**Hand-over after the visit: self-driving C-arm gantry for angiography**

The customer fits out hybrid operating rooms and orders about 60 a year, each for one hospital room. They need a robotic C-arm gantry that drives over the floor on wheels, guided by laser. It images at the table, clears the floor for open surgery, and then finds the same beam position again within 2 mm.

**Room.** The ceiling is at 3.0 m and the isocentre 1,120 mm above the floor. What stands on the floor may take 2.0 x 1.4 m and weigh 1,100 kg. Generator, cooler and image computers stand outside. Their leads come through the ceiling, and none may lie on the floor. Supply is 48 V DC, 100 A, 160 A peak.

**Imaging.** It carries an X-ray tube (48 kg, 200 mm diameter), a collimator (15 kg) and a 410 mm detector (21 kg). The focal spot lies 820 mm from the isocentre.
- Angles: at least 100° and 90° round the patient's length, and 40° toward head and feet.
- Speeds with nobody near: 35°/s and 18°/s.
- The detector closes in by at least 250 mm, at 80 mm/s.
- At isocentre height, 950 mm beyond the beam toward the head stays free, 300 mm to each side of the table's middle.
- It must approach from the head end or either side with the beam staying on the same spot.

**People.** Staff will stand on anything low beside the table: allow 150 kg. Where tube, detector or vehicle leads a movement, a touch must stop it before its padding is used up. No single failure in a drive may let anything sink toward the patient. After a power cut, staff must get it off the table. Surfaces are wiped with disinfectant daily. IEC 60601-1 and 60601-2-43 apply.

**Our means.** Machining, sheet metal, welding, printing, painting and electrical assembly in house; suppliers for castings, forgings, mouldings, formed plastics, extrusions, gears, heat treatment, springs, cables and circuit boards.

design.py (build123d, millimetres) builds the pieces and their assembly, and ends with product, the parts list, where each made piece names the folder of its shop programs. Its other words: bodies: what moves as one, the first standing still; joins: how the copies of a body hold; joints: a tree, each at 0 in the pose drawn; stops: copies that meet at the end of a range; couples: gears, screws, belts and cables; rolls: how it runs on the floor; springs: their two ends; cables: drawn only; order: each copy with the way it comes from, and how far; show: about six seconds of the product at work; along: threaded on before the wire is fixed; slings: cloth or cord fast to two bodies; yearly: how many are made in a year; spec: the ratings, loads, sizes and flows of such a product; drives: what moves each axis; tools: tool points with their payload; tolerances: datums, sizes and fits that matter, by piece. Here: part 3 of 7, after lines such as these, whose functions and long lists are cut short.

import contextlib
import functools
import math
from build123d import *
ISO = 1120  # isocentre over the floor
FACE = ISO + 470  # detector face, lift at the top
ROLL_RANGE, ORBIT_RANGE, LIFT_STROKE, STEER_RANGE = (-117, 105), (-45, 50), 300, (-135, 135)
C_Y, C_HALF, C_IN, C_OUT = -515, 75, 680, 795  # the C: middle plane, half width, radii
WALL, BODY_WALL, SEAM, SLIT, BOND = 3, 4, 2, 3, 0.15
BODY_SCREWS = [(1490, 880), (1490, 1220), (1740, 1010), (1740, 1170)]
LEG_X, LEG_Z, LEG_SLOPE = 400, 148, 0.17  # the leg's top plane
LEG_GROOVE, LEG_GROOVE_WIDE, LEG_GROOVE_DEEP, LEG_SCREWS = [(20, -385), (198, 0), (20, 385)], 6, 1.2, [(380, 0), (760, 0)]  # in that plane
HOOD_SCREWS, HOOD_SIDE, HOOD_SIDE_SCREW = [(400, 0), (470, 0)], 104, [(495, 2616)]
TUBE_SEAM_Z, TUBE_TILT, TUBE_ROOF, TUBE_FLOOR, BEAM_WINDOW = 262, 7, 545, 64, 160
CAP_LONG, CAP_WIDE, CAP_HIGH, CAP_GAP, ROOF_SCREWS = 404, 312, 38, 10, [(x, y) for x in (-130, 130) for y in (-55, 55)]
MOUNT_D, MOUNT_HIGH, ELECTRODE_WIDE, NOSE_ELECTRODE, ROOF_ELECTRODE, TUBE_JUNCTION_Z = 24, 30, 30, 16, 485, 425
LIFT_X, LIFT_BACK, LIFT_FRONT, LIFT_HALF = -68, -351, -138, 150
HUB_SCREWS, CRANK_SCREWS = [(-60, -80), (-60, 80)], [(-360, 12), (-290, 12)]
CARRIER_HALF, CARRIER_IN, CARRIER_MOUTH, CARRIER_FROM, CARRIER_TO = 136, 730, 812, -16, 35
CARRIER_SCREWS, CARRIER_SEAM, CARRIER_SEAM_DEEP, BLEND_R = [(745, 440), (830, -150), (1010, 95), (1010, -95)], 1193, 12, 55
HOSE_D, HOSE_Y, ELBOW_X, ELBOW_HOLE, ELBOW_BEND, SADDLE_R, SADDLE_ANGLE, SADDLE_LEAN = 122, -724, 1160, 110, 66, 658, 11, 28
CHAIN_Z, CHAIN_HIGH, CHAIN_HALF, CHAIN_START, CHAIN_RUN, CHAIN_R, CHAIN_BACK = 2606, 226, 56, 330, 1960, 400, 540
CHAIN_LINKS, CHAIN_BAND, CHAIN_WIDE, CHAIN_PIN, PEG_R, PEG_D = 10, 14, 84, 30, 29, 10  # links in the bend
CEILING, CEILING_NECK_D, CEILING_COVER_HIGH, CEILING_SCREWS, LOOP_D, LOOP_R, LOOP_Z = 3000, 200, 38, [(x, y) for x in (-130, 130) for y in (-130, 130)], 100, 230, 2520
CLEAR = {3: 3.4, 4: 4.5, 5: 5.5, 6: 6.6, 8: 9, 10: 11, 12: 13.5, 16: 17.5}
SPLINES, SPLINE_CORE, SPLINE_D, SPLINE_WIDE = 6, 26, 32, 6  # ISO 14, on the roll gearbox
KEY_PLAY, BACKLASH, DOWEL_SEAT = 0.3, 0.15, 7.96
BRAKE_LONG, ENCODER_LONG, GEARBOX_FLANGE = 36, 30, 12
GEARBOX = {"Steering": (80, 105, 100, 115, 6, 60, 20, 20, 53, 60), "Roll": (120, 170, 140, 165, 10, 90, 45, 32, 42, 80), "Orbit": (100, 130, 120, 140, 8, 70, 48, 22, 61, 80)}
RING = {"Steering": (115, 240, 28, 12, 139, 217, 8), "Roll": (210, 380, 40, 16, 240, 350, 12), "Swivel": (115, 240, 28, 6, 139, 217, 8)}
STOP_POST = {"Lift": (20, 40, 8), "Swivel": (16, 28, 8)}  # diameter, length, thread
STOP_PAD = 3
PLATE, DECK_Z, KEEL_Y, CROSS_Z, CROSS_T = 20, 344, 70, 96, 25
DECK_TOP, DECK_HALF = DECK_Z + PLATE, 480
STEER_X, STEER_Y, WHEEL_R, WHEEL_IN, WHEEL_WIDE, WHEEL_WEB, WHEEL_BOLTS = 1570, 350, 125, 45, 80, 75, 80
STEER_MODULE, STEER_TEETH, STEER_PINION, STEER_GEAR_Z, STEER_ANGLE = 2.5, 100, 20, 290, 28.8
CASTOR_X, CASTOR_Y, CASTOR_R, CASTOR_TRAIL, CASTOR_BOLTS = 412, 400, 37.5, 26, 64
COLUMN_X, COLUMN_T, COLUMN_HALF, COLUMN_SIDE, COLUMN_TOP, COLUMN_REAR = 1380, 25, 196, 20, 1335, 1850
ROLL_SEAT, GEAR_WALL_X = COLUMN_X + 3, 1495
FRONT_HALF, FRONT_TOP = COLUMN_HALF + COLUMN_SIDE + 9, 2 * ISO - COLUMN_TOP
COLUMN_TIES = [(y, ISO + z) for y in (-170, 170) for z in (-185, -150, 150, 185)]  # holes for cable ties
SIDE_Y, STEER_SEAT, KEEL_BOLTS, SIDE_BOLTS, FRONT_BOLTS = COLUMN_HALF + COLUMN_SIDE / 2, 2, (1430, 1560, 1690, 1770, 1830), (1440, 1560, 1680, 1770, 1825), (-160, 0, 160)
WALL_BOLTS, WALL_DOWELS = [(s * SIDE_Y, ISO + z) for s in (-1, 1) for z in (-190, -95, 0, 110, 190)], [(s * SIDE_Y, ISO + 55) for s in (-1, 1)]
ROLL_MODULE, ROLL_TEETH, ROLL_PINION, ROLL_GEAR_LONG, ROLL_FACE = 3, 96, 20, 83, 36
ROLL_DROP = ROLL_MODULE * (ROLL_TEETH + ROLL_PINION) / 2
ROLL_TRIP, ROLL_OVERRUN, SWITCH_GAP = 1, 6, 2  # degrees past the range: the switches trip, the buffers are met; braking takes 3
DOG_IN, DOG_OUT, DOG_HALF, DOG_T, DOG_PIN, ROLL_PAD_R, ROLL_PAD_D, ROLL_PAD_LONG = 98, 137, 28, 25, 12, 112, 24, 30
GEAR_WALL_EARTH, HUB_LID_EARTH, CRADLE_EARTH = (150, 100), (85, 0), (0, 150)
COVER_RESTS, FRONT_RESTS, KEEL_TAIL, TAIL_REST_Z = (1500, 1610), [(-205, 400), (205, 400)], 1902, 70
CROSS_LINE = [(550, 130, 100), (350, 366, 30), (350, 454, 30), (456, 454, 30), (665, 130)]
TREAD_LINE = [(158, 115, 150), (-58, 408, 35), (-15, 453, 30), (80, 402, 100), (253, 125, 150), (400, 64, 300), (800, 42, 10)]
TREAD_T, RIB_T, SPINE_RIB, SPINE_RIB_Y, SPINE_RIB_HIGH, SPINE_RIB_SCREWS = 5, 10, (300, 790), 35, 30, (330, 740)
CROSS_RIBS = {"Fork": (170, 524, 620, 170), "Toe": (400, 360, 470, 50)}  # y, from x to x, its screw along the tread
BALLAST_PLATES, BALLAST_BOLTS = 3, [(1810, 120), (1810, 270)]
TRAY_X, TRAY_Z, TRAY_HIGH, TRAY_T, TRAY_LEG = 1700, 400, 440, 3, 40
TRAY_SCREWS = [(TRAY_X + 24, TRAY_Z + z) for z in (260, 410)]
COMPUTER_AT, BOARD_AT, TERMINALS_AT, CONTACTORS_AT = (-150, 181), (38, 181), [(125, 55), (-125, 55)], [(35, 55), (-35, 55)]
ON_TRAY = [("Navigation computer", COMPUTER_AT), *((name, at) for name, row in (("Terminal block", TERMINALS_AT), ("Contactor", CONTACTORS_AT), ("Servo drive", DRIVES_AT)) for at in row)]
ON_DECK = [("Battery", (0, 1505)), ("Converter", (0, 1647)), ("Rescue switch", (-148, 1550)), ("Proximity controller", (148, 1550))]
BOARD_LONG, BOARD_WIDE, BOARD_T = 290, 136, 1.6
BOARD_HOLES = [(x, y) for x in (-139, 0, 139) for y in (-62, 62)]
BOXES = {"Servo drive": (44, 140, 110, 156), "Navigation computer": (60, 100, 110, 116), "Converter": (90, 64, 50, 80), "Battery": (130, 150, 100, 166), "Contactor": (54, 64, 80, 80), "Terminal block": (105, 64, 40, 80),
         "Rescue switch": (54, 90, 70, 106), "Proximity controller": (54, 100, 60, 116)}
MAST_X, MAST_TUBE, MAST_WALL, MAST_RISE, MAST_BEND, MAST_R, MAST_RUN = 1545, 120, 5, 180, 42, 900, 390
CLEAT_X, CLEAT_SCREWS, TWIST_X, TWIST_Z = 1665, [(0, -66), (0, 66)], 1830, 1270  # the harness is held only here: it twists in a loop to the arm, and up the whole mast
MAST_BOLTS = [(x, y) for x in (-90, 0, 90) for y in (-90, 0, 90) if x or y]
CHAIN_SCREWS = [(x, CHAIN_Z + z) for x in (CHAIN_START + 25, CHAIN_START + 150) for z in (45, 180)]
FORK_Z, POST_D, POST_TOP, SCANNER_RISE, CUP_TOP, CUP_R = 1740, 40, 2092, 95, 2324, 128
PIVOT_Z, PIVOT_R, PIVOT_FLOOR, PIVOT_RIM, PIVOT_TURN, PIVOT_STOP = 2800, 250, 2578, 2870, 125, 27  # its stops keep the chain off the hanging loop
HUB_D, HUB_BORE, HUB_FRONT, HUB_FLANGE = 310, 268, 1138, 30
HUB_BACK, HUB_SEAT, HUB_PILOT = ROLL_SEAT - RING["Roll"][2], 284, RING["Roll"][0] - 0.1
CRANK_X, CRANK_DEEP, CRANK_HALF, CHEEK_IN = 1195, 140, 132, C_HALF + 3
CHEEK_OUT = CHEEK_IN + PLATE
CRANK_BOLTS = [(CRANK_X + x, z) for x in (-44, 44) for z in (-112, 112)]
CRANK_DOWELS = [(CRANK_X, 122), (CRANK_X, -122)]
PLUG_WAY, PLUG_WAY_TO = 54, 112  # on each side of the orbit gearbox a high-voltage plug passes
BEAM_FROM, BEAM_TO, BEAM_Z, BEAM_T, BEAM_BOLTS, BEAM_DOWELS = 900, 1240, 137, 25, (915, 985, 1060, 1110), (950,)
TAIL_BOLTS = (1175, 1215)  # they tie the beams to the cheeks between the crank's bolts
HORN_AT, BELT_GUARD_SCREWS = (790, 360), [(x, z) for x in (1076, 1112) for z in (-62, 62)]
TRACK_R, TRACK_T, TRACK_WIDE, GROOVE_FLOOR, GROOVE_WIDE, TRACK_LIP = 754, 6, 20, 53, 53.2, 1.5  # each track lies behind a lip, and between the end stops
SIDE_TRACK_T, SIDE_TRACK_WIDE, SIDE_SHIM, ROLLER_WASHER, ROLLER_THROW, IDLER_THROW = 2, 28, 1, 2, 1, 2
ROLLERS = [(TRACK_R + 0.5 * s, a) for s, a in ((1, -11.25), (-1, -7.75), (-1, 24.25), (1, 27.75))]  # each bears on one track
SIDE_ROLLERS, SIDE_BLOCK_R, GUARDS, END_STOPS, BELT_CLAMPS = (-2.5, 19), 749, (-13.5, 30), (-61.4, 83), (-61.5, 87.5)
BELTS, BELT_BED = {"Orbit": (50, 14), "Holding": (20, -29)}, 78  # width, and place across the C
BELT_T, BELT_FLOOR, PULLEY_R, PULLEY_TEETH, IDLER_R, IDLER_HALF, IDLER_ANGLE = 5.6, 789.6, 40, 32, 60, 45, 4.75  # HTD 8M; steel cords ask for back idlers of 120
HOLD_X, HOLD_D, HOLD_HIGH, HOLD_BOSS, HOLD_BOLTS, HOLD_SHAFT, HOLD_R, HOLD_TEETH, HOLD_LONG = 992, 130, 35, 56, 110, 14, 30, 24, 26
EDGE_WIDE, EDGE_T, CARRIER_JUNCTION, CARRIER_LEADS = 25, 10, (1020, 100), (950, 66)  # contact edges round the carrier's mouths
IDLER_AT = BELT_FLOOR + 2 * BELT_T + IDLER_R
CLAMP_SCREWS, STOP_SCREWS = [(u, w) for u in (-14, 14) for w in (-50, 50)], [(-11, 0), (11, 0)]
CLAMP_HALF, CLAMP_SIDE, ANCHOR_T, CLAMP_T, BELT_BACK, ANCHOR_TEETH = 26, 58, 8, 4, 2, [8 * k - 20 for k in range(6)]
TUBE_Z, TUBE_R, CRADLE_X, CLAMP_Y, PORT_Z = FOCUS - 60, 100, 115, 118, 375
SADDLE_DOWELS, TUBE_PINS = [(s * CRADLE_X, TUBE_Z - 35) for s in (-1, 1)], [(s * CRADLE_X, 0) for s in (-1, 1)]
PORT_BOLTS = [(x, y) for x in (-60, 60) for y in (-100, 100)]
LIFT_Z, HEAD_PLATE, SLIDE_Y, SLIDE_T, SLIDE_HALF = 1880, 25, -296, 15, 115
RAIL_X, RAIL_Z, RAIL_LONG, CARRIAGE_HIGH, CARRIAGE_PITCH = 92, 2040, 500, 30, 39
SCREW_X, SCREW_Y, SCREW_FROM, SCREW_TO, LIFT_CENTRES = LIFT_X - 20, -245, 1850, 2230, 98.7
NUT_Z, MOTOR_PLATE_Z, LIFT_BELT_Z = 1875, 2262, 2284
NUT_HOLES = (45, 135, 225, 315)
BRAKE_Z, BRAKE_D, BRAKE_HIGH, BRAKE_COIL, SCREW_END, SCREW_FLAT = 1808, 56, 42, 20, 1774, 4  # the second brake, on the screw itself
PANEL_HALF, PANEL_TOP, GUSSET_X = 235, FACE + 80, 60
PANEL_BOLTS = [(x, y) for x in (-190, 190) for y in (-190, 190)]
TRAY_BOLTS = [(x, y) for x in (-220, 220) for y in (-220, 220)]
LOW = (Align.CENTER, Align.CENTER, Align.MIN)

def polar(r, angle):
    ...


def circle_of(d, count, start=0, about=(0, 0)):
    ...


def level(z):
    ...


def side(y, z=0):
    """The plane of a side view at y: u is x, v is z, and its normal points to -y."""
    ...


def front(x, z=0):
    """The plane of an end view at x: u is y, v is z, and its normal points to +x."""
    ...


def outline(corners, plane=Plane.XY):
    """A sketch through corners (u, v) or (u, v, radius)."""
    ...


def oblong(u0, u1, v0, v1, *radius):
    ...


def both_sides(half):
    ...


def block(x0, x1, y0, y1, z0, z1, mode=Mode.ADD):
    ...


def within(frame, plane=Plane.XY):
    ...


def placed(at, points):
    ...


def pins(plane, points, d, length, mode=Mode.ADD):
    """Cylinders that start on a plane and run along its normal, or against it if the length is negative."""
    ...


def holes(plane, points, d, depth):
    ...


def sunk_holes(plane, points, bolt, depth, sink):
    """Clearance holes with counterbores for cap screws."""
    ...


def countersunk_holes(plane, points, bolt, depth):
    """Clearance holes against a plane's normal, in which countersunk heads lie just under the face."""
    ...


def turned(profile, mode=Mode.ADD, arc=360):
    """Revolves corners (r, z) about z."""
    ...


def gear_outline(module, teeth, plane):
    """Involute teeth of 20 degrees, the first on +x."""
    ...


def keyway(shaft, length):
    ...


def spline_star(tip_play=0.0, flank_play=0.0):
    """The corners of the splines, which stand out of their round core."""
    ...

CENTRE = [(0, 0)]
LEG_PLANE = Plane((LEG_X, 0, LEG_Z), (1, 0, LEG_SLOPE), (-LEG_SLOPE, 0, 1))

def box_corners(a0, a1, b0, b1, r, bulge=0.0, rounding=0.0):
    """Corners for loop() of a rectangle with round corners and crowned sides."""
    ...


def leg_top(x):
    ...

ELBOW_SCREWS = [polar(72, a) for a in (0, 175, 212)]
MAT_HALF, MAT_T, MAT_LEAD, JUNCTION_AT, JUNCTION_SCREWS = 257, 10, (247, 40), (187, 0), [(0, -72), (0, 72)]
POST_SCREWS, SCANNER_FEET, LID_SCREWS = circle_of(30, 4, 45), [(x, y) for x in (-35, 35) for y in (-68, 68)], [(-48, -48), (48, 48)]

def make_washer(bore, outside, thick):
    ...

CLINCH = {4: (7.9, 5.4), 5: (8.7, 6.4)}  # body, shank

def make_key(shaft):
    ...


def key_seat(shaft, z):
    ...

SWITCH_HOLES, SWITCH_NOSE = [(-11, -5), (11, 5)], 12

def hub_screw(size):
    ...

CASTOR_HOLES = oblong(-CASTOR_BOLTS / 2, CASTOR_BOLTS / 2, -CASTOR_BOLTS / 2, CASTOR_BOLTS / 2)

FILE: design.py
def make_open_belt(kind):
    top, span = C_OUT + ANCHOR_T, BELT_CLAMPS[1] - BELT_CLAMPS[0]
    leaves, edge = math.degrees(math.acos(BELT_FLOOR / (top - BELT_T))) + 2, CLAMP_HALF + 1
    with BuildPart() as part:  # the runs that lie on the C; only the teeth in its anchors are drawn
        with BuildSketch():
            with BuildLine():
                under, over = (CenterArc((0, 0), BELT_FLOOR + t, leaves, span / 2 - leaves) for t in (0, BELT_T))
                Polyline(under @ 0, (top - BELT_T, edge), (top - BELT_BACK, edge), (top - BELT_BACK, -CLAMP_HALF), (top, -CLAMP_HALF), (top, edge), over @ 0)
                Line(under @ 1, over @ 1)
            make_face()
            with Locations(*[(top - BELT_T + 2.45, u) for u in ANCHOR_TEETH]):
                Circle(2.45)
        extrude(amount=BELTS[kind][0] / 2, both=True)
        mirror(about=Plane.XZ.rotated((0, 0, span / 2)))
    return part.part


def make_belt_loop(kind, at, r):
    x, y = polar(IDLER_AT, IDLER_ANGLE)
    a = math.degrees(math.atan2(y, x - at) - math.acos((r + BELT_T + IDLER_R) / math.hypot(x - at, y)))
    with BuildPart() as part:  # the same belt, where it leaves the C for the pulley
        with BuildSketch():
            with BuildLine():
                ends = []
                for t in (0, BELT_T):
                    pulley = CenterArc((at, 0), r + t, 0, a)
                    idler = CenterArc((x, y), IDLER_R + BELT_T - t, 180 + IDLER_ANGLE, a - IDLER_ANGLE)
                    Line(pulley @ 1, idler @ 1)
                    ends.append((pulley @ 0, CenterArc((0, 0), BELT_FLOOR + BELT_T + t, IDLER_ANGLE, 2) @ 1))
                for pair in zip(*ends):
                    Line(*pair)
            make_face()
        extrude(amount=BELTS[kind][0] / 2, both=True)
        mirror(about=Plane.XZ)
    return part.part


def rail_section(play=0.0):
    return [(s * (y + play), z) for s in (1, -1) for y, z in [(10, 0), (10, 6), (7.3, 9), (7.3, 11), (10, 14), (10, 17.5 + play)][::s]]


def make_rail(long, screws):
    with BuildPart() as part:
        extrude(outline(rail_section(), front(-long / 2)), long)
        holes(level(0), [(x, 0) for x in screws], 6, 9)
        holes(level(9), [(x, 0) for x in screws], 9.5, 9)
    return part.part


def make_carriage(screws):
    steel = screws[-1][0] + 7.25
    with BuildPart() as part:
        block(-steel, steel, -22, 22, 4.6, CARRIAGE_HIGH)
        block(-steel - 13.5, steel + 13.5, -21, 21, 4.6, CARRIAGE_HIGH - 1)
        extrude(outline(rail_section(0.03), front(-50)), 100, mode=Mode.SUBTRACT)
        holes(level(CARRIAGE_HIGH), screws, 5, -7)
    return part.part


def make_ball_screw():
    with BuildPart() as part:
        turned([(0, SCREW_END), (5, SCREW_END), (5, SCREW_FROM), (8, SCREW_FROM), (8, SCREW_TO), (6, SCREW_TO), (6, LIFT_BELT_Z - 10), (5, LIFT_BELT_Z - 10), (5, LIFT_BELT_Z + 10), (0, LIFT_BELT_Z + 10)])
        add(Rot(0, 0, 90) * key_seat(10, LIFT_BELT_Z - 8) * make_key(10), mode=Mode.SUBTRACT)
        block(-5, 5, SCREW_FLAT, 6, SCREW_END, BRAKE_Z, Mode.SUBTRACT)  # flat for the brake's hub
    return part.part


BRAKE_BOLTS = circle_of(BRAKE_D - 8, 3, 30)


def brake_rotor(play=0.0):
    """The hub with its friction disc."""
    hub, disc, end = 9 + play, 20 + play, SCREW_END - BRAKE_Z - 20 * play
    return [(0, 0), (hub, 0), (hub, play - 3), (disc, play - 3), (disc, -6 - play), (hub, -6 - play), (hub, end), (0, end)]


def make_screw_brake():
    with BuildPart() as part:
        pins(level(0), CENTRE, BRAKE_D, -BRAKE_COIL)
        pins(level(0), CENTRE, BRAKE_D - 18, -BRAKE_HIGH)  # encoder
        block(0, BRAKE_D / 2, -6, 6, 3 - BRAKE_HIGH, 15 - BRAKE_HIGH)  # keyed socket
        turned(brake_rotor(0.05), Mode.SUBTRACT)
        holes(level(0), BRAKE_BOLTS, CLEAR[3], -BRAKE_COIL)
    return part.part


def make_screw_brake_hub():
    with BuildPart() as part:
        turned(brake_rotor())
        with BuildSketch():
            Circle(5.01)
            split(bisect_by=side(SCREW_FLAT + 0.01))
        extrude(amount=-BRAKE_HIGH, mode=Mode.SUBTRACT)
    return part.part


def make_ball_nut():
    with BuildPart() as part:
        turned([(8.03, -10), (24, -10), (24, 0), (14, 0), (14, 40), (13, 40), (13, 51), (8.03, 51)])  # its narrow end is the safety nut
        block(-30, 30, -20, 20, -10, 60, Mode.INTERSECT)
        holes(level(0), [polar(19, a) for a in NUT_HOLES], CLEAR[5], -10)
    return part.part


SUPPORT_BOLTS, SUPPORT_LONG = [(-23, 12.5), (23, 12.5)], 25


def make_screw_support(bore):
    foot = SLIDE_Y + SLIDE_T - SCREW_Y
    with BuildPart() as part:
        extrude(outline([(-30, foot), (30, foot), (30, foot + 28), (17, foot + 28), (17, 17, 4), (-17, 17, 4), (-17, foot + 28), (-30, foot + 28)]), SUPPORT_LONG)
        holes(level(0), CENTRE, bore + 0.04, SUPPORT_LONG)
        holes(side(foot), SUPPORT_BOLTS, CLEAR[6], -28)
    return part.part


# ---------------------------------------------------------------- imaging chain and electrics
TUBE_HORNS = [(-195, TUBE_Z + 105), (195, TUBE_Z + 105)]


def make_xray_tube():
    with BuildPart() as part:
        pins(front(-250, TUBE_Z), CENTRE, 2 * TUBE_R, 500)
        for x in (-280, 245):
            pins(front(x, TUBE_Z), CENTRE, 2 * TUBE_R + 10, 35)  # end caps, one over the oil bellows
        pins(side(40), TUBE_HORNS, 84, 130)  # high-voltage sockets
        holes(side(-90), TUBE_HORNS, 40, -25)
        pins(level(TUBE_Z), CENTRE, 140, PORT_Z - TUBE_Z)
        extrude(outline(oblong(-85, 85, -115, 115, 12), level(PORT_Z)), -16)
        holes(level(PORT_Z), CENTRE, 60, -30)  # port, closed by a 2.5 mm aluminium filter
        holes(level(PORT_Z), PORT_BOLTS, 8, -16)
        holes(level(TUBE_Z - TUBE_R), TUBE_PINS, 8, 10)
    return part.part


COLLIMATOR_TOP, TUBE_JUNCTION = TUBE_ROOF - WALL - MOUNT_HIGH, within(side(-85, TUBE_JUNCTION_Z).location * Rot(0, 0, 90))


def make_collimator():
    top = COLLIMATOR_TOP
    with BuildPart() as part:
        extrude(outline(oblong(-85, 85, -115, 115, 12), level(PORT_Z)), 10)
        extrude(outline(oblong(-85, 85, -85, 85, 12), level(PORT_Z)), top - PORT_Z)
        extrude(outline(oblong(-145, 145, -70, 70, 12), level(top)), -12)
        extrude(outline(oblong(-55, 55, -55, 55, 5), level(top)), -20, mode=Mode.SUBTRACT)  # window of the dose meter
        holes(level(PORT_Z), PORT_BOLTS, CLEAR[8], 10)
        holes(level(top), ROOF_SCREWS, 5, -12)
        holes(TUBE_JUNCTION, JUNCTION_SCREWS, 4, -10)
    return part.part


def make_detector():
    with BuildPart() as part:
        extrude(outline(oblong(-PANEL_HALF, PANEL_HALF, -PANEL_HALF, PANEL_HALF, 12), level(PANEL_TOP)), FACE + WALL - PANEL_TOP)
        block(-205, 205, -205, 205, FACE, FACE + WALL + 2, Mode.SUBTRACT)  # 410 field, behind the scatter grid
        block(LIFT_X - 25, LIFT_X + 25, -75, -45, PANEL_TOP, PANEL_TOP + 24)  # socket
        holes(level(PANEL_TOP), PANEL_BOLTS, 8, -16)
        holes(level(FACE + WALL), TRAY_BOLTS, 5, 12)
    return part.part


def box_screws(name, at=(0, 0)):
    return [(at[0], at[1] + s * BOXES[name][3] / 2) for s in (-1, 1)]


BOX_SCREWS = [p for name, at in ON_TRAY for p in box_screws(name, at)]
DECK_BOXES, DECK_BOX_SCREWS = Pos(0, 0, DECK_TOP) * Rot(0, 0, -90), [p for name, at in ON_DECK for p in box_screws(name, at)]


def make_box(name):
    wide, high, deep, screws = BOXES[name]
    with BuildPart() as part:
        extrude(outline(oblong(-wide / 2, wide / 2, -screws / 2 - 6, screws / 2 + 6, 3)), 4)
        extrude(outline(oblong(-wide / 2, wide / 2, -high / 2, high / 2, 3)), deep)
        for v in (-high / 4, high / 4):  # keyed sockets
            block(-wide / 3, wide / 3, v - 12, v + 12, deep, deep + 8)
            block(2 - wide / 3, wide / 3 - 2, v - 10, v + 10, deep, deep + 8, Mode.SUBTRACT)
        holes(level(0), box_screws(name), CLEAR[4], 4)
    return part.part


def make_safety_board():
    with BuildPart() as part:
        Box(BOARD_LONG, BOARD_WIDE, BOARD_T, align=LOW)
        holes(level(0), BOARD_HOLES, 3.2, BOARD_T)
    return part.part


def make_stop_button():
    with BuildPart() as part:
        turned([(0, -44), (11, -44), (11, 0), (14.5, 0), (14.5, 6), (11, 6), (11, 11), (20, 11), (20, 22, 7), (0, 22)])
    return part.part


def make_push_button():
    with BuildPart() as part:
        turned([(0, -30), (11, -30), (11, 0), (14.5, 0), (14.5, 4, 1.5), (11, 4), (11, 3), (0, 3)])
    return part.part


def make_harness_cleat():
    top = COLUMN_TOP - TWIST_Z
    with BuildPart() as part:
        block(-15, 15, -76, 76, top - 8, top)
        extrude(outline([(-56, top), (-56, -56, 50), (56, -56, 50), (56, top)], front(-15)), 30)
        holes(front(-15), CENTRE, 96, 30)
        holes(level(top), CLEAT_SCREWS, CLEAR[6], -8)
    return part.part


SCANNER_Z = POST_TOP + WALL + SCANNER_RISE + 6


def make_laser_scanner():
    top = CUP_TOP
    with BuildPart() as part:
        extrude(outline(oblong(-45, 45, -76, 76, 8), level(SCANNER_Z)), 6)
        extrude(outline(oblong(-57, 57, -58, 58, 8), level(SCANNER_Z)), top - SCANNER_Z)
        holes(level(SCANNER_Z), CENTRE, 50, 20)  # socket well
        holes(level(SCANNER_Z), SCANNER_FEET, CLEAR[5], 6)
        holes(level(top), LID_SCREWS, 5, -12)
    return part.part


def make_scanner_window():
    with BuildPart() as part:
        turned([(0, 0), (52, 0), (47, 94, 10), (0, 94)])
    return part.part


CHAIN_FITTING, CHAIN_MID, LINK_TURN = 175, CHAIN_Z + CHAIN_HIGH / 2, 180 / CHAIN_LINKS
LINK_PITCH = 2 * polar(CHAIN_R, LINK_TURN / 2)[1]
LINK_TURNS = [LINK_TURN / 2, *[LINK_TURN] * (CHAIN_LINKS - 1), LINK_TURN / 2]  # at each pin
SLEEVE_SCREWS = [(CHAIN_START + CHAIN_FITTING + 24, 0), (CHAIN_RUN - 500, 0)]


def peg_slot(x, start, arc):
    with BuildSketch(mode=Mode.PRIVATE) as slot:
        with BuildLine(mode=Mode.PRIVATE) as path:
            CenterArc((x, 0), PEG_R, start, arc)
        SlotArc(path.edge(), PEG_D + 0.06)
    return slot.face()


def chain_lug(x, root, swing=0):
    """The half-lapped end of a link's two side bands. An inner lug has the pin and two pegs; an outer lug has slots in which the pegs swing to this side."""
    for z, s in ((CHAIN_Z, 1), (CHAIN_Z + CHAIN_HIGH, -1)):
        z0, z1 = (z, z + s * CHAIN_BAND / 2) if swing else (z + s * (CHAIN_BAND / 2 + 0.1), z + s * CHAIN_BAND)
        block(x, root, -CHAIN_WIDE / 2, CHAIN_WIDE / 2, z0, z1)
        pins(level(z0), [(x, 0)], CHAIN_WIDE, z1 - z0)
        if swing:
            holes(level(z), [(x, 0)], CHAIN_PIN, z1 - z)
            for a in (-90, 90):
                extrude(level(z) * peg_slot(x, a, swing * LINK_TURN), CHAIN_BAND / 2, dir=(0, 0, s), mode=Mode.SUBTRACT)
        else:
            pins(level(z), [(x, 0)], CHAIN_PIN - 0.2, z1 - z)
            pins(level(z), both_sides([(x, PEG_R)]), PEG_D, z1 - z)


def chain_bands(x0, x1, bars):
    for z in (CHAIN_Z, CHAIN_Z + CHAIN_HIGH - CHAIN_BAND):
        block(x0, x1, -CHAIN_WIDE / 2, CHAIN_WIDE / 2, z, z + CHAIN_BAND)
    with Locations(*[(x, s * (CHAIN_WIDE / 2 - 1), CHAIN_MID) for x in bars for s in (-1, 1)]):
        Box(24, 6, CHAIN_HIGH - 8)  # cross bars


def chain_fitting():
    block(CHAIN_START, CHAIN_START + CHAIN_FITTING, -CHAIN_HALF, CHAIN_HALF, CHAIN_Z, CHAIN_Z + CHAIN_HIGH)
    block(CHAIN_START, CHAIN_START + CHAIN_FITTING, -40, 40, CHAIN_Z + CHAIN_BAND, CHAIN_Z + CHAIN_HIGH - CHAIN_BAND, Mode.SUBTRACT)
    holes(side(CHAIN_HALF), CHAIN_SCREWS, 8, 2 * CHAIN_HALF)
    holes(side(CHAIN_HALF), HOOD_SIDE_SCREW, CLEAR[5], 2 * CHAIN_HALF)
    holes(level(CHAIN_Z), HOOD_SCREWS, 5, CHAIN_HIGH)


def gathered(stations):
    """A length of the chain's sleeve, through stations (x, half width, room over the chain)."""
    for wall, mode in ((1.5, Mode.ADD), (0, Mode.SUBTRACT)):
        sections = [box_corners(-half - wall, half + wall, CHAIN_Z - up - wall, CHAIN_Z + CHAIN_HIGH + up + wall, (half - 45 + wall) / 2)[::2] for _, half, up in stations]
        loft([outline(corners, front(x)) for corners, (x, _, _) in zip(sections, stations)], ruled=True, mode=mode)


def make_cable_chain():
    root = CHAIN_RUN - CHAIN_WIDE / 2 - 2
    with BuildPart() as part:  # the links of the straight run are drawn as one piece
        chain_bands(CHAIN_START + CHAIN_FITTING, root, [CHAIN_RUN - (k + 0.5) * LINK_PITCH for k in range(11)])
        chain_lug(CHAIN_RUN, root)
        chain_fitting()
        holes(level(CHAIN_Z), SLEEVE_SCREWS, 5, CHAIN_HIGH)
    return part.part


def make_chain_link(outer):
    root = CHAIN_WIDE / 2 + 2
    with BuildPart() as part:  # with its length of the sleeve
        gathered([(-22, 66, 7), (4, 70, 10), (26, 56, 3), (46, 64, 9), (62, 52, 1), (72, 54, 4), (86, 47, 0.5), (LINK_PITCH + 4, 47, 0.5)])
        chain_bands(root, LINK_PITCH - root, [LINK_PITCH / 2])
        for z in (CHAIN_Z - 2, CHAIN_Z + CHAIN_HIGH):
            block(60, 64, -30, 30, z, z + 2)
        chain_lug(0, root, -1 if outer else 0)
        chain_lug(LINK_PITCH, LINK_PITCH - root, 1 if outer else 0)
    return part.part


def make_chain_end():
    with BuildPart() as part:
        chain_fitting()
        holes(level(CHAIN_Z + CHAIN_BAND / 2), [(CHAIN_BACK, 0)], CHAIN_WIDE + 2, CHAIN_HIGH - CHAIN_BAND)
        chain_lug(CHAIN_BACK, CHAIN_START + CHAIN_FITTING, -1)
    return part.part


def make_chain_sleeve():
    folds = [(CHAIN_RUN - 40 * k, 50 + 10 * (k % 2), 8 * (k % 2)) for k in range(12, 1, -1)]
    with BuildPart() as part:
        gathered([(CHAIN_START + CHAIN_FITTING + 12, 50, 0), *folds, (CHAIN_RUN - 46, 47, 0.5), (CHAIN_RUN + 4, 47, 0.5)])
        holes(level(CHAIN_Z - 5), SLEEVE_SCREWS, CLEAR[5], CHAIN_HIGH + 10)
    return part.part


def make_loop_sleeve():
    r = LOOP_D / 2
    with BuildPart() as part:
        with BuildLine(Plane.XZ):
            Line((0, PIVOT_FLOOR + 30), (0, LOOP_Z))
            ThreePointArc((0, LOOP_Z), (-LOOP_R, LOOP_Z - LOOP_R), (-2 * LOOP_R, LOOP_Z))
            Line((-2 * LOOP_R, LOOP_Z), (-2 * LOOP_R, CEILING - 10))
        with BuildSketch(level(PIVOT_FLOOR + 30)):
            Circle(r)
            Circle(r - 1, mode=Mode.SUBTRACT)
        sweep()
        z0, z1 = PIVOT_FLOOR - 0.2, PIVOT_FLOOR + WALL + 0.2  # its cuff turns in the pivot's cover
        turned([(r - 0.5, z0 - 1.5), (r + 7, z0 - 1.5), (r + 7, z0), (r + 2.8, z0), (r + 2.8, z1), (r + 7, z1), (r + 7, z1 + 1.5), (r - 0.5, z1 + 1.5)])
    return part.part


# ---------------------------------------------------------------- chassis and column
def steering_drive_at(hand):
    x, y = polar(STEER_MODULE * (STEER_TEETH + STEER_PINION) / 2, -STEER_ANGLE)
    return STEER_X + x, hand * (STEER_Y + y)


def gearbox_bolts(kind, about=(0, 0)):
    return circle_of(GEARBOX[kind][3], 4, 45, about)


STEER_OPENING, ROLL_OPENING, DECK_TIES = 180, 310, [(x, y) for x in (1450, 1650) for y in (-170, -125, 125, 170)]


def make_deck():
    _, outside, _, count, _, bolts, bolt = RING["Steering"]
    with BuildPart() as part:
        extrude(outline(both_sides([(COLUMN_X - 12, 230, 20), (1440, DECK_HALF, 70), (1660, DECK_HALF, 90), (COLUMN_REAR + 15, 240, 40)])), PLATE)
        for hand in (-1, 1):
            holes(level(0), [(STEER_X, hand * STEER_Y)], STEER_OPENING, PLATE)
            holes(level(0), [(STEER_X, hand * STEER_Y)], outside + 0.1, STEER_SEAT)  # pilot of the steering ring
            holes(level(0), [(x, hand * (KEEL_Y + PLATE / 2)) for x in KEEL_BOLTS] + [(x, hand * SIDE_Y) for x in SIDE_BOLTS], CLEAR[10], PLATE)
            holes(level(0), circle_of(bolts, count, 180 / count, (STEER_X, hand * STEER_Y)), bolt, PLATE)
            holes(level(0), [steering_drive_at(hand)], GEARBOX["Steering"][5] + 1, PLATE)  # play to set the backlash
            holes(side(hand * DECK_HALF), [(x, PLATE / 2) for x in COVER_RESTS], 6, hand * 14)
            holes(level(0), gearbox_bolts("Steering", steering_drive_at(hand)), 6, PLATE)
        holes(level(0), [(COLUMN_X + COLUMN_T / 2, y) for y in FRONT_BOLTS], CLEAR[10], PLATE)
        holes(level(0), placed(DECK_BOXES, DECK_BOX_SCREWS), 4, PLATE)
        holes(level(0), DECK_TIES, CLEAR[6], PLATE)  # for cable ties
    return part.part


def spine_line(x):
    return x, leg_top(x) - 30


def make_keel():
    cross_top = CROSS_Z + CROSS_T
    with BuildPart() as part:
        extrude(outline([(590, cross_top), (665, cross_top), (665, 45), (KEEL_TAIL, 45), (KEEL_TAIL, 95), (1880, 130, 20), (1880, DECK_Z - 30), (1850, DECK_Z), (1385, DECK_Z), (*spine_line(1335), 60), spine_line(590)]), PLATE)
        extrude(outline(oblong(1450, 1690, 120, 270, 50)), PLATE, mode=Mode.SUBTRACT)
        holes(level(0), BALLAST_BOLTS, 12, PLATE)
        holes(front(KEEL_TAIL), [(TAIL_REST_Z, PLATE / 2)], 6, -14)
        holes(side(DECK_Z), [(x, PLATE / 2) for x in KEEL_BOLTS], 10, 26)
    return part.part


def make_spine_floor():
    with BuildPart() as part:
        extrude(outline(oblong(680, 1720, -102, 102, 10)), 10)
    return part.part


def make_spine_lid():
    with BuildPart() as part:
        extrude(outline(oblong(290, 900, -KEEL_Y, KEEL_Y)), 10)
    return part.part


TREAD = LEG_PLANE.offset(-WALL - TREAD_T)
TREAD_SCREWS = both_sides([(u, SPINE_RIB_Y) for u in SPINE_RIB_SCREWS] + [(u, y) for y, _, _, u in CROSS_RIBS.values()])


def make_tread():
    with BuildPart() as part:
        extrude(outline(both_sides(TREAD_LINE)), TREAD_T)
        holes(level(0), LEG_SCREWS, 5, TREAD_T)
        countersunk_holes(level(TREAD_T), TREAD_SCREWS, 5, TREAD_T)
    return part.part


def make_spine_rib():
    with BuildPart() as part:
        extrude(outline(oblong(*SPINE_RIB, -SPINE_RIB_HIGH, 0)), RIB_T)
        holes(side(0), [(u, RIB_T / 2) for u in SPINE_RIB_SCREWS], 5, 15)
    return part.part


def make_cross_rib(kind):
    _, x0, x1, screw = CROSS_RIBS[kind]
    under = lambda x: (x, leg_top(x) - (WALL + TREAD_T) * math.hypot(1, LEG_SLOPE))
    with BuildPart() as part:
        extrude(outline([(x0, CROSS_Z + CROSS_T), (x1, CROSS_Z + CROSS_T), under(x1), under(x0)]), RIB_T)
        with Locations(side(RIB_T / 2).location.inverse()):
            holes(TREAD, [(screw, 0)], 5, -15)
    return part.part


def toe_rests():
    """Planes on the front, side and rear edge of each toe, with their normals outward."""
    for s in (-1, 1):
        corners = [Vector(x, s * y, CROSS_T / 2) for x, y, *_ in CROSS_LINE[1:]]
        for a, b in zip(corners, corners[1:]):
            yield Plane(a + (b - a).normalized() * 47, z_dir=(b - a).cross(Vector(0, 0, -s)))


def make_cross_member():
    with BuildPart() as part:
        extrude(outline(both_sides(CROSS_LINE)), CROSS_T)
        holes(level(0), [(CASTOR_X + x, s * CASTOR_Y + y) for s in (-1, 1) for x, y in CASTOR_HOLES], CLEAR[8], CROSS_T)
        for edge in toe_rests():
            holes(edge, CENTRE, 6, -14)
    return part.part


def make_ballast():
    with BuildPart() as part:
        extrude(outline(oblong(1740, 1880, 60, 325, 12)), PLATE)
        holes(level(0), BALLAST_BOLTS, CLEAR[12], PLATE)
    return part.part


ROLL_HEAD = Pos(0, ISO + 163)  # read head of the roll encoder

def make_column_front():
    with BuildPart() as part:
        extrude(outline(oblong(-FRONT_HALF, FRONT_HALF, DECK_TOP, FRONT_TOP - 1)), COLUMN_T)
        extrude(outline(oblong(-130, 130, 450, 840, 60)), COLUMN_T, mode=Mode.SUBTRACT)
        holes(side(DECK_TOP), [(y, COLUMN_T / 2) for y in FRONT_BOLTS], 10, -26)
        holes(level(0), FRONT_RESTS, 6, 14)
    return part.part


def make_bearing_wall():
    _, outside, _, count, _, bolts, bolt = RING["Roll"]
    with BuildPart() as part:
        extrude(outline(oblong(-FRONT_HALF, FRONT_HALF, FRONT_TOP, COLUMN_TOP)), COLUMN_T)
        holes(level(0), [(0, ISO)], ROLL_OPENING, COLUMN_T)
        holes(level(0), WALL_BOLTS, CLEAR[10], COLUMN_T)
        holes(level(0), WALL_DOWELS, 8, COLUMN_T)
        holes(level(0), COLUMN_TIES, CLEAR[6], COLUMN_T)
        holes(level(0), [(0, ISO)], outside + 0.1, ROLL_SEAT - COLUMN_X)  # pilot of the roll ring
        holes(level(0), circle_of(bolts, count, 180 / count, (0, ISO)), bolt, COLUMN_T)
        holes(level(COLUMN_T), placed(ROLL_HEAD, SWITCH_HOLES), 3, -10)
    return part.part


def make_column_side(stock=0):
    with BuildPart() as part:
        extrude(outline([(COLUMN_X + COLUMN_T, DECK_TOP), (COLUMN_REAR, DECK_TOP), (COLUMN_REAR, 1100, 40), (1700, COLUMN_TOP), (COLUMN_X + COLUMN_T, COLUMN_TOP)]), COLUMN_SIDE)
        for window in (oblong(1465, 1670, 450, 820, 50), oblong(1550, 1700, 900, 1240, 50)):
            extrude(outline(window), COLUMN_SIDE, mode=Mode.SUBTRACT)
        holes(level(0), BODY_SCREWS, 5, COLUMN_SIDE)
        holes(level(0), TRAY_SCREWS, CLEAR[5], COLUMN_SIDE)
        holes(side(DECK_TOP), [(x, COLUMN_SIDE / 2) for x in SIDE_BOLTS], 10, -26)
        if stock:
            block(COLUMN_X + COLUMN_T - stock, COLUMN_X + COLUMN_T, FRONT_TOP, COLUMN_TOP, 0, COLUMN_SIDE)  # under the bearing wall
        else:
            holes(front(COLUMN_X + COLUMN_T), [(z, COLUMN_SIDE / 2) for y, z in WALL_BOLTS if y > 0], 10, 26)
            holes(front(COLUMN_X + COLUMN_T), [(WALL_DOWELS[0][1], COLUMN_SIDE / 2)], DOWEL_SEAT, 14)
    return part.part


DOG_R = RING["Roll"][4] / 2
DOG_PINS = [polar(DOG_R, 90 + s * 360 / RING["Roll"][3]) for s in (-1, 1)]
DOG_REACH = [(90 + end + s * DOG_HALF, s) for end, s in zip(ROLL_RANGE, (-1, 1))]  # its leading face at each end of the range
ROLL_SWITCH_AT = [Rot(0, 0, a + s * ROLL_TRIP - 90) * Pos(0, DOG_OUT + SWITCH_GAP + SWITCH_NOSE) for a, s in DOG_REACH]  # they see the dog's rim
ROLL_PADS = [Rot(0, 0, a + s * ROLL_OVERRUN) * Pos(ROLL_PAD_R, s * ROLL_PAD_LONG, DOG_T / 2) * Rot(s * 90, 0, 0) for a, s in DOG_REACH]


def make_gear_wall():
    with BuildPart() as part:
        extrude(outline(oblong(-COLUMN_HALF, COLUMN_HALF, -ROLL_DROP - 90, 145)), PLATE)
        holes(level(0), CENTRE, 190, PLATE)
        holes(level(0), [(0, -ROLL_DROP)], GEARBOX["Roll"][5] + 2, PLATE)  # play to set the backlash
        holes(level(0), gearbox_bolts("Roll", (0, -ROLL_DROP)), 10, PLATE)
        holes(level(0), [GEAR_WALL_EARTH], 6, PLATE)
        holes(level(0), [p for at in ROLL_SWITCH_AT for p in placed(at, SWITCH_HOLES)], 3, 10)
    return part.part


def make_column_top():
    with BuildPart() as part:
        extrude(outline(oblong(COLUMN_X + COLUMN_T + 2 - MAST_X, 140, -SIDE_Y, SIDE_Y, 15)), PLATE)
        holes(level(0), CENTRE, 108, PLATE)
        holes(level(0), MAST_BOLTS, 10, PLATE)
        holes(level(0), placed(Pos(CLEAT_X - MAST_X, 0), CLEAT_SCREWS), 6, PLATE)
    return part.part


def make_tray():
    half, t = COLUMN_HALF, TRAY_T
    with BuildPart() as part:
        extrude(outline([(-half, TRAY_LEG), (-half, 0, 2 * t), (half, 0, 2 * t), (half, TRAY_LEG), (half - t, TRAY_LEG), (half - t, t, t), (t - half, t, t), (t - half, TRAY_LEG)], side(0)), -TRAY_HIGH)
        holes(level(0), BOX_SCREWS, CLINCH[4][1], t)
        holes(level(0), placed(Pos(*BOARD_AT), BOARD_HOLES), 3, t)
        holes(front(-half), [(z - TRAY_Z, x - TRAY_X) for x, z in TRAY_SCREWS], CLINCH[5][1], 2 * half)
    return part.part


# ---------------------------------------------------------------- gears
STEER_GEAR_HIGH = DECK_Z + STEER_SEAT - RING["Steering"][2] - STEER_GEAR_Z


def tip_radius(module, teeth):
    return module * (teeth + 2) / 2


def cut_teeth(module, teeth, z0, z1):
    with BuildSketch(level(z0)) as gaps:
        Circle(tip_radius(module, teeth) + 5)
        add(gear_outline(module, teeth, Plane.XY), mode=Mode.SUBTRACT)
    extrude(gaps.sketch, z1 - z0, dir=(0, 0, 1), mode=Mode.SUBTRACT)


def steering_gear_blank():
    r, top, pilot = tip_radius(STEER_MODULE, STEER_TEETH), STEER_GEAR_HIGH, RING["Steering"][0] / 2 - 0.02
    return [(51, 0), (r, 0), (r, 22), (82, 22), (82, top), (pilot, top), (pilot, top + 4), (pilot - 1, top + 5), (50.03, top + 5), (50.03, 2.5)]


def make_steering_gear():
    _, _, _, count, bolts, _, bolt = RING["Steering"]
    with BuildPart() as part:
        turned(steering_gear_blank())
        holes(level(0), circle_of(bolts, count), CLEAR[bolt], STEER_GEAR_HIGH)
        cut_teeth(STEER_MODULE, STEER_TEETH, 0, 22)
    return part.part


def steering_pinion_blank():
    r, long = tip_radius(STEER_MODULE, STEER_PINION), GEARBOX["Steering"][8] + 1
    return [(10.5, 0), (19, 0), (19, long - 24), (r, long - 24), (r, long), (10, long), (10, 0.5)]


def make_steering_pinion():
    long = GEARBOX["Steering"][8] + 1
    with BuildPart() as part:
        turned(steering_pinion_blank())
        keyway(20, long)
        cut_teeth(STEER_MODULE, STEER_PINION, long - 24, long)
    return part.part


def roll_gear_blank():
    r, pilot, teeth_from = tip_radius(ROLL_MODULE, ROLL_TEETH), RING["Roll"][0] / 2 - 0.02, ROLL_GEAR_LONG - ROLL_FACE
    return [(95, -5), (pilot - 1, -5), (pilot, -4), (pilot, 0), (137, 0), (137, teeth_from), (r, teeth_from), (r, ROLL_GEAR_LONG), (95, ROLL_GEAR_LONG)]


def make_roll_gear():
    _, _, _, count, bolts, _, bolt = RING["Roll"]
    with BuildPart() as part:
        turned(roll_gear_blank())
        sunk_holes(level(ROLL_GEAR_LONG), circle_of(bolts, count, 180 / count), bolt, -ROLL_GEAR_LONG, 20)
        holes(level(ROLL_GEAR_LONG), [(0, DOG_R)], 10, -22)
        holes(level(ROLL_GEAR_LONG), DOG_PINS, DOG_PIN - 0.04, -22)
        cut_teeth(ROLL_MODULE, ROLL_TEETH, ROLL_GEAR_LONG - ROLL_FACE, ROLL_GEAR_LONG)
    return part.part


def roll_pinion_blank():
    r, bore, long = tip_radius(ROLL_MODULE, ROLL_PINION), SPLINE_CORE / 2, GEARBOX["Roll"][8] + 1
    return [(bore + 0.5, 0), (r, 0), (r, long), (bore, long), (bore, 0.5)]


SPLINE_HUB = spline_star(KEY_PLAY, 0.01)


def make_roll_pinion():
    long = GEARBOX["Roll"][8] + 1
    with BuildPart() as part:
        turned(roll_pinion_blank())
        extrude(outline(SPLINE_HUB), long, mode=Mode.SUBTRACT)
        cut_teeth(ROLL_MODULE, ROLL_PINION, 0, long)
    return part.part


def sleeve(bore, outside, long):
    """The profile of a turned sleeve or rod with chamfered ends."""
    return [(bore / 2, 0), (outside / 2 - 0.5, 0), (outside / 2, 0.5), (outside / 2, long - 0.5), (outside / 2 - 0.5, long), (bore / 2, long)]


def stop_post(kind):
    d, long, _ = STOP_POST[kind]
    return sleeve(0, d, long)


def make_stop_post(kind):
    _, long, thread = STOP_POST[kind]
    with BuildPart() as part:
        turned(stop_post(kind))
        holes(level(0), CENTRE, thread, long)
    return part.part


def make_stop_pad(kind):
    d, long, _ = STOP_POST[kind]
    return make_washer(d + 0.1, d + 2 * STOP_PAD, long)


def sector(r0, r1, high, start, arc):
    revolve(outline(oblong(r0, r1, 0, high), Plane.XZ.rotated((0, 0, start))), Axis.Z, arc)


def make_stop_dog():
    with BuildPart() as part:
        sector(DOG_IN, DOG_OUT, DOG_T, 90 - DOG_HALF, 2 * DOG_HALF)
        holes(level(0), DOG_PINS, DOG_PIN, DOG_T)
        sunk_holes(level(DOG_T), [(0, DOG_R)], 10, -DOG_T, 11)
    return part.part


def make_roll_stop():
    (low, _), (high, _) = DOG_REACH
    with BuildPart() as part:
        sector(DOG_IN, 2 * ROLL_PAD_R - DOG_IN, DOG_T, high, 360 + low - high)
        for at in ROLL_PADS:
            with Locations(at):
                block(-50, 50, -50, 50, 0, 60, Mode.SUBTRACT)
            holes(within(at), CENTRE, 6, -15)
    return part.part


# ---------------------------------------------------------------- arm and carrier
CRANK_Y = C_Y + CHEEK_OUT
ORBIT_KEY_HOLE = (C_Y + CHEEK_IN - GEARBOX_FLANGE + GEARBOX["Orbit"][1] - hub_screw(80)[0][1], hub_screw(80)[0][0])  # a key reaches the orbit servo's clamping hub here
LID_BOLTS = [polar((HUB_D + HUB_BORE) / 4, 40 * k) for k in range(-3, 4)]


def crank_section(y, deep, half, radius):
    """The crank across y, drafted from the parting at z = 0."""
    x0, x1, lean = CRANK_X - deep / 2, CRANK_X + deep / 2, half * math.tan(math.radians(1.5))
    return outline([(x0, 0), (x0 + lean, -half, radius), (x1 - lean, -half, radius), (x1, 0), (x1 - lean, half, radius), (x0 + lean, half, radius)], side(y))


def arm_body():
    with BuildPart() as part:
        hub = [(HUB_FRONT, 0), (HUB_FRONT, HUB_D / 2), (HUB_BACK - 10, HUB_D / 2), (HUB_BACK, HUB_SEAT / 2)]
        revolve(outline(hub + [(HUB_BACK, HUB_PILOT / 2), (HUB_BACK + 5, HUB_PILOT / 2), (HUB_BACK + 5, 0)]), Axis.X)
        extrude(crank_section(-60, CRANK_DEEP, CRANK_HALF, 14), -60 - CRANK_Y)
    return part.part


def arm_core(past=0):
    """The room inside the arm: the hub, and the crank that holds the orbit drive and the cables. The servo comes out through the hub."""
    with BuildPart() as part:
        floor = HUB_BACK - HUB_FLANGE - 2
        revolve(outline([(HUB_FRONT - 20 - past, 0), (HUB_FRONT - 20 - past, HUB_BORE / 2), (floor, HUB_BORE / 2, 3), (floor, 92), (HUB_BACK + 10 + past, 92), (HUB_BACK + 10 + past, 0)]), Axis.X)
        loft([crank_section(y, deep, half, 10) for y, deep, half in ((-70, 90, 104), (-160, 90, 112), (-200, 108, 112), (CRANK_Y + 110, 108, 112), (CRANK_Y + 40, 108, 96), (CRANK_Y - 10 - past, 108, 96))], ruled=True)
        extrude(crank_section(CRANK_Y + 120, PLUG_WAY + 6, PLUG_WAY_TO - 1, 10), 130 + past)
    return part.part


def make_arm():
    _, _, _, count, bolts, _, bolt = RING["Roll"]
    with BuildPart() as part:
        add(arm_body())
        add(arm_core(), mode=Mode.SUBTRACT)
        holes(front(HUB_FRONT), CENTRE, HUB_D + 4, -30)  # seat of the lid
        sunk_holes(front(HUB_BACK - HUB_FLANGE - 2), circle_of(bolts, count, 180 / count), bolt, HUB_FLANGE + 2, 2)
        holes(front(HUB_FRONT), LID_BOLTS, 6, 16)
        holes(front(CRANK_X + CRANK_DEEP / 2), both_sides(CRANK_SCREWS), 5, -20)
        holes(front(CRANK_X + CRANK_DEEP / 2), [ORBIT_KEY_HOLE], CLEAR[10], -20)
        holes(side(CRANK_Y), CRANK_BOLTS, 16, -38)
        holes(side(CRANK_Y), CRANK_DOWELS, DOWEL_SEAT, -16)
    return part.part


def make_hub_lid():
    with BuildPart() as part:
        pins(level(0), CENTRE, HUB_D, 10)
        holes(level(0), LID_BOLTS, CLEAR[6], 10)
        holes(level(0), HUB_SCREWS, 5, 10)
        holes(level(0), [HUB_LID_EARTH], 6, 10)
    return part.part


IDLERS = [polar(IDLER_AT, s * IDLER_ANGLE) for s in (-1, 1)]
IDLER_AXLES = [Pos(*at) * Rot(0, 0, -s * 45) for at, s in zip(IDLERS, (-1, 1))]  # eccentric: turned on their screws, they tension the belt
ROLLER_PLACES = [Rot(0, 0, a) * Pos(r, 0) for r, a in ROLLERS]
ROLLER_HOLES = [placed(at, [(0, ROLLER_THROW)])[0] for at in ROLLER_PLACES]
GUARD_PLACES = [Rot(0, 0, a) * Pos(TRACK_R, 0) for a in GUARDS]
GUARD_HOLES = [(-6, 0), (12, 0)]
GUARD_SCREWS = [p for at in GUARD_PLACES for p in placed(at, GUARD_HOLES)]
CHEEK_BOLTS = [(x, s * BEAM_Z) for x in BEAM_BOLTS for s in (-1, 1)] + [placed(at, [(IDLER_THROW, 0)])[0] for at in IDLER_AXLES] + [HORN_AT]
CHEEK_TAIL = [(x, s * BEAM_Z) for x in TAIL_BOLTS for s in (-1, 1)]
CHEEK_DOWELS = [(x, s * BEAM_Z) for x in BEAM_DOWELS for s in (-1, 1)]
SIDE_BLOCK_SCREWS = [(0, -19), (0, 19)]
SIDE_BLOCKS = [Rot(0, 0, a) * Pos(SIDE_BLOCK_R, 0) for a in SIDE_ROLLERS]
SIDE_SCREWS = [p for at in SIDE_BLOCKS for p in placed(at, SIDE_BLOCK_SCREWS)]


def cheek():
    """What both cheeks of the carrier share."""
    extrude(outline([(*polar(750, CARRIER_FROM + 1.2), 20), polar(715, CARRIER_FROM + 3), polar(715, CARRIER_TO - 3), (*polar(750, CARRIER_TO - 1.2), 20), (739, 500, 55), (838, 392, 290), (936, 154, 80), (1267, 154, 30), (1267, -154, 30), (908, -154, 60), (843, -226, 30)]), PLATE)
    holes(level(0), CENTRE, 2 * CARRIER_IN, PLATE)
    holes(level(0), ROLLER_HOLES, 22, PLATE)
    holes(level(0), CHEEK_BOLTS, CLEAR[10], PLATE)
    holes(level(0), CHEEK_DOWELS, 8, PLATE)
    holes(level(0), SIDE_SCREWS + GUARD_SCREWS, CLEAR[6], PLATE)
    holes(level(0), CARRIER_SCREWS, 5, PLATE)
    holes(level(0), [CARRIER_LEADS], CLEAR[12], PLATE)


def make_inner_cheek():
    with BuildPart() as part:
        cheek()
        holes(level(0), [(CRANK_X, 0)], GEARBOX["Orbit"][0] + 0.5, PLATE)
        holes(level(0), gearbox_bolts("Orbit", (CRANK_X, 0)), 8, PLATE)
        holes(level(0), CRANK_BOLTS, CLEAR[16], PLATE)
        sunk_holes(level(0), CHEEK_TAIL, 10, PLATE, 10.5)
        holes(level(0), CRANK_DOWELS, 8, PLATE)
        holes(level(0), BELT_GUARD_SCREWS, 5, PLATE)
        holes(level(0), [(HOLD_X, 0)], HOLD_BOSS + 8, PLATE)
        holes(level(0), circle_of(HOLD_BOLTS, 4, 45, (HOLD_X, 0)), CLEAR[12], PLATE)  # play to tension the holding belt
        holes(level(0), placed(Pos(*CARRIER_JUNCTION) * Rot(0, 0, 90), JUNCTION_SCREWS), 4, PLATE)
        way = both_sides([(62, 45, 10), (95, 45, 8), (95, PLUG_WAY / 2, 4), (PLUG_WAY_TO, PLUG_WAY / 2, 10)])
        for s in (-1, 1):  # cable ways
            extrude(outline([(CRANK_X + x, s * z, r) for z, x, r in way]), PLATE, mode=Mode.SUBTRACT)
    return part.part


def make_outer_cheek():
    with BuildPart() as part:
        cheek()
        extrude(outline(both_sides([(ELBOW_X - 52, 92, 30), (ELBOW_X + 62, 92, 30)])), PLATE, mode=Mode.SUBTRACT)
        holes(level(0), CHEEK_TAIL, CLEAR[10], PLATE)
        holes(level(0), [(ELBOW_X + x, y) for x, y in ELBOW_SCREWS], 5, PLATE)
    return part.part


def make_carrier_beam():
    with BuildPart() as part:
        block(BEAM_FROM, BEAM_TO, -BEAM_T / 2, BEAM_T / 2, -CHEEK_IN, CHEEK_IN)
        for s in (-1, 1):
            holes(level(s * CHEEK_IN), [(x, 0) for x in BEAM_BOLTS + TAIL_BOLTS], 10, -s * 26)
            holes(level(s * CHEEK_IN), [(x, 0) for x in BEAM_DOWELS], DOWEL_SEAT, -s * 16)
    return part.part


def make_belt_guard():
    """It keeps the harness off the orbit pulley and its belt. The inner cheek's face is z = 0."""
    inside, top, mouth, step = PULLEY_R + BELT_T + 3.4, 134, 1064, CRANK_X - 65
    hood = lambda r, x: outline(both_sides([(x, r), (CRANK_X + r, r, r - 1)]))
    with BuildPart() as part:
        for wall, mode in ((WALL, Mode.ADD), (0, Mode.SUBTRACT)):
            with BuildPart(mode=mode) as shell:
                extrude(hood(inside + wall, mouth - 30), top + wall)
                fillet(shell.faces().sort_by(Axis.Z)[-1].edges(), 14 + wall)
        block(mouth - 40, mouth, -70, 70, 0, top + WALL, Mode.SUBTRACT)
        block(step, CRANK_X + 70, -70, 70, 0, 24, Mode.SUBTRACT)  # over the gearbox's flange
        for s in (-1, 1):
            block(mouth, step, s * inside, s * 70, 0, 5)
        holes(level(0), BELT_GUARD_SCREWS, CLEAR[5], 5)
    return part.part


HORN_SPACER = sleeve(0, 40, 2 * CHEEK_IN)
IDLER_AXLE = [(0, 0), (13.5, 0), (14, 0.5), (14, CHEEK_IN - IDLER_HALF), (9.99, CHEEK_IN - IDLER_HALF), (9.99, 2 * CHEEK_IN - 1), (9, 2 * CHEEK_IN), (0, 2 * CHEEK_IN)]
IDLER_SLEEVE = sleeve(20.2, 28, CHEEK_IN - IDLER_HALF - 0.3)  # end play for the idler


def make_horn_spacer():
    with BuildPart() as part:
        turned(HORN_SPACER)
        holes(level(0), CENTRE, 10, 26)
        holes(level(2 * CHEEK_IN), CENTRE, 10, -26)
    return part.part


def make_idler_axle():
    with BuildPart() as part:
        turned(IDLER_AXLE)
        holes(level(0), [(IDLER_THROW, 0)], 10, 26)
        holes(level(2 * CHEEK_IN), [(IDLER_THROW, 0)], 10, -26)
        holes(front(-15), [(0, 16)], CLEAR[4], 6)  # for a hook spanner
    return part.part


def make_idler_sleeve():
    with BuildPart() as part:
        turned(IDLER_SLEEVE)
    return part.part


SIDE_ROLLER_AT = CHEEK_IN - GROOVE_FLOOR - 11


def make_side_block():
    """The cheek's face is y = 0."""
    with BuildPart() as part:
        extrude(outline(oblong(-28, 28, SIDE_SHIM, 23.5, 2)), PLATE)
        holes(side(SIDE_SHIM), [(v, PLATE / 2) for _, v in SIDE_BLOCK_SCREWS], 6, -23)
        holes(level(0), [(0, SIDE_ROLLER_AT)], 10, PLATE)  # M10 x 1
    return part.part


def make_side_shim():
    with BuildPart() as part:
        extrude(outline(oblong(-PLATE / 2, PLATE / 2, -28, 28, 2)), SIDE_SHIM)
        holes(level(0), SIDE_BLOCK_SCREWS, CLEAR[6], SIDE_SHIM)
    return part.part


GUARD_T = 15


def make_groove_guard():
    """It keeps fingers from the rollers, and meets the end stop's buffer. The cheek's face is y = 0."""
    with BuildPart() as part:
        extrude(outline(oblong(-18.5, 18.5, 0, 22.5, 2)), GUARD_T)
        holes(side(0), [(u, GUARD_T / 2) for u, _ in GUARD_HOLES], 6, -23)
    return part.part


# ---------------------------------------------------------------- the C and its ends
GROOVE_IN, GROOVE_OUT = TRACK_R - GROOVE_WIDE / 2, TRACK_R + GROOVE_WIDE / 2
TRACK_SPAN, SIDE_TRACK_SPAN = (END_STOPS[0] + 0.02, END_STOPS[1] - 0.02), (END_STOPS[0] - 0.8, END_STOPS[1] + 0.8)
LIP_FROM, SIDE_TRACK_IN, SIDE_TRACK_BED = GROOVE_FLOOR + TRACK_WIDE + 0.1, GROOVE_OUT - SIDE_TRACK_WIDE - 1, GROOVE_FLOOR - SIDE_TRACK_T
GROOVE = [(GROOVE_IN + TRACK_LIP, C_HALF), (GROOVE_IN + TRACK_LIP, LIP_FROM), (GROOVE_IN, LIP_FROM), (GROOVE_IN, GROOVE_FLOOR), (SIDE_TRACK_IN, GROOVE_FLOOR), (SIDE_TRACK_IN, SIDE_TRACK_BED),
          (GROOVE_OUT, SIDE_TRACK_BED), (GROOVE_OUT, LIP_FROM), (GROOVE_OUT - TRACK_LIP, LIP_FROM), (GROOVE_OUT - TRACK_LIP, C_HALF)]
END_STOP_SCREWS = [p for a in END_STOPS for p in placed(Rot(0, 0, a) * Pos(TRACK_R, 0), STOP_SCREWS)]
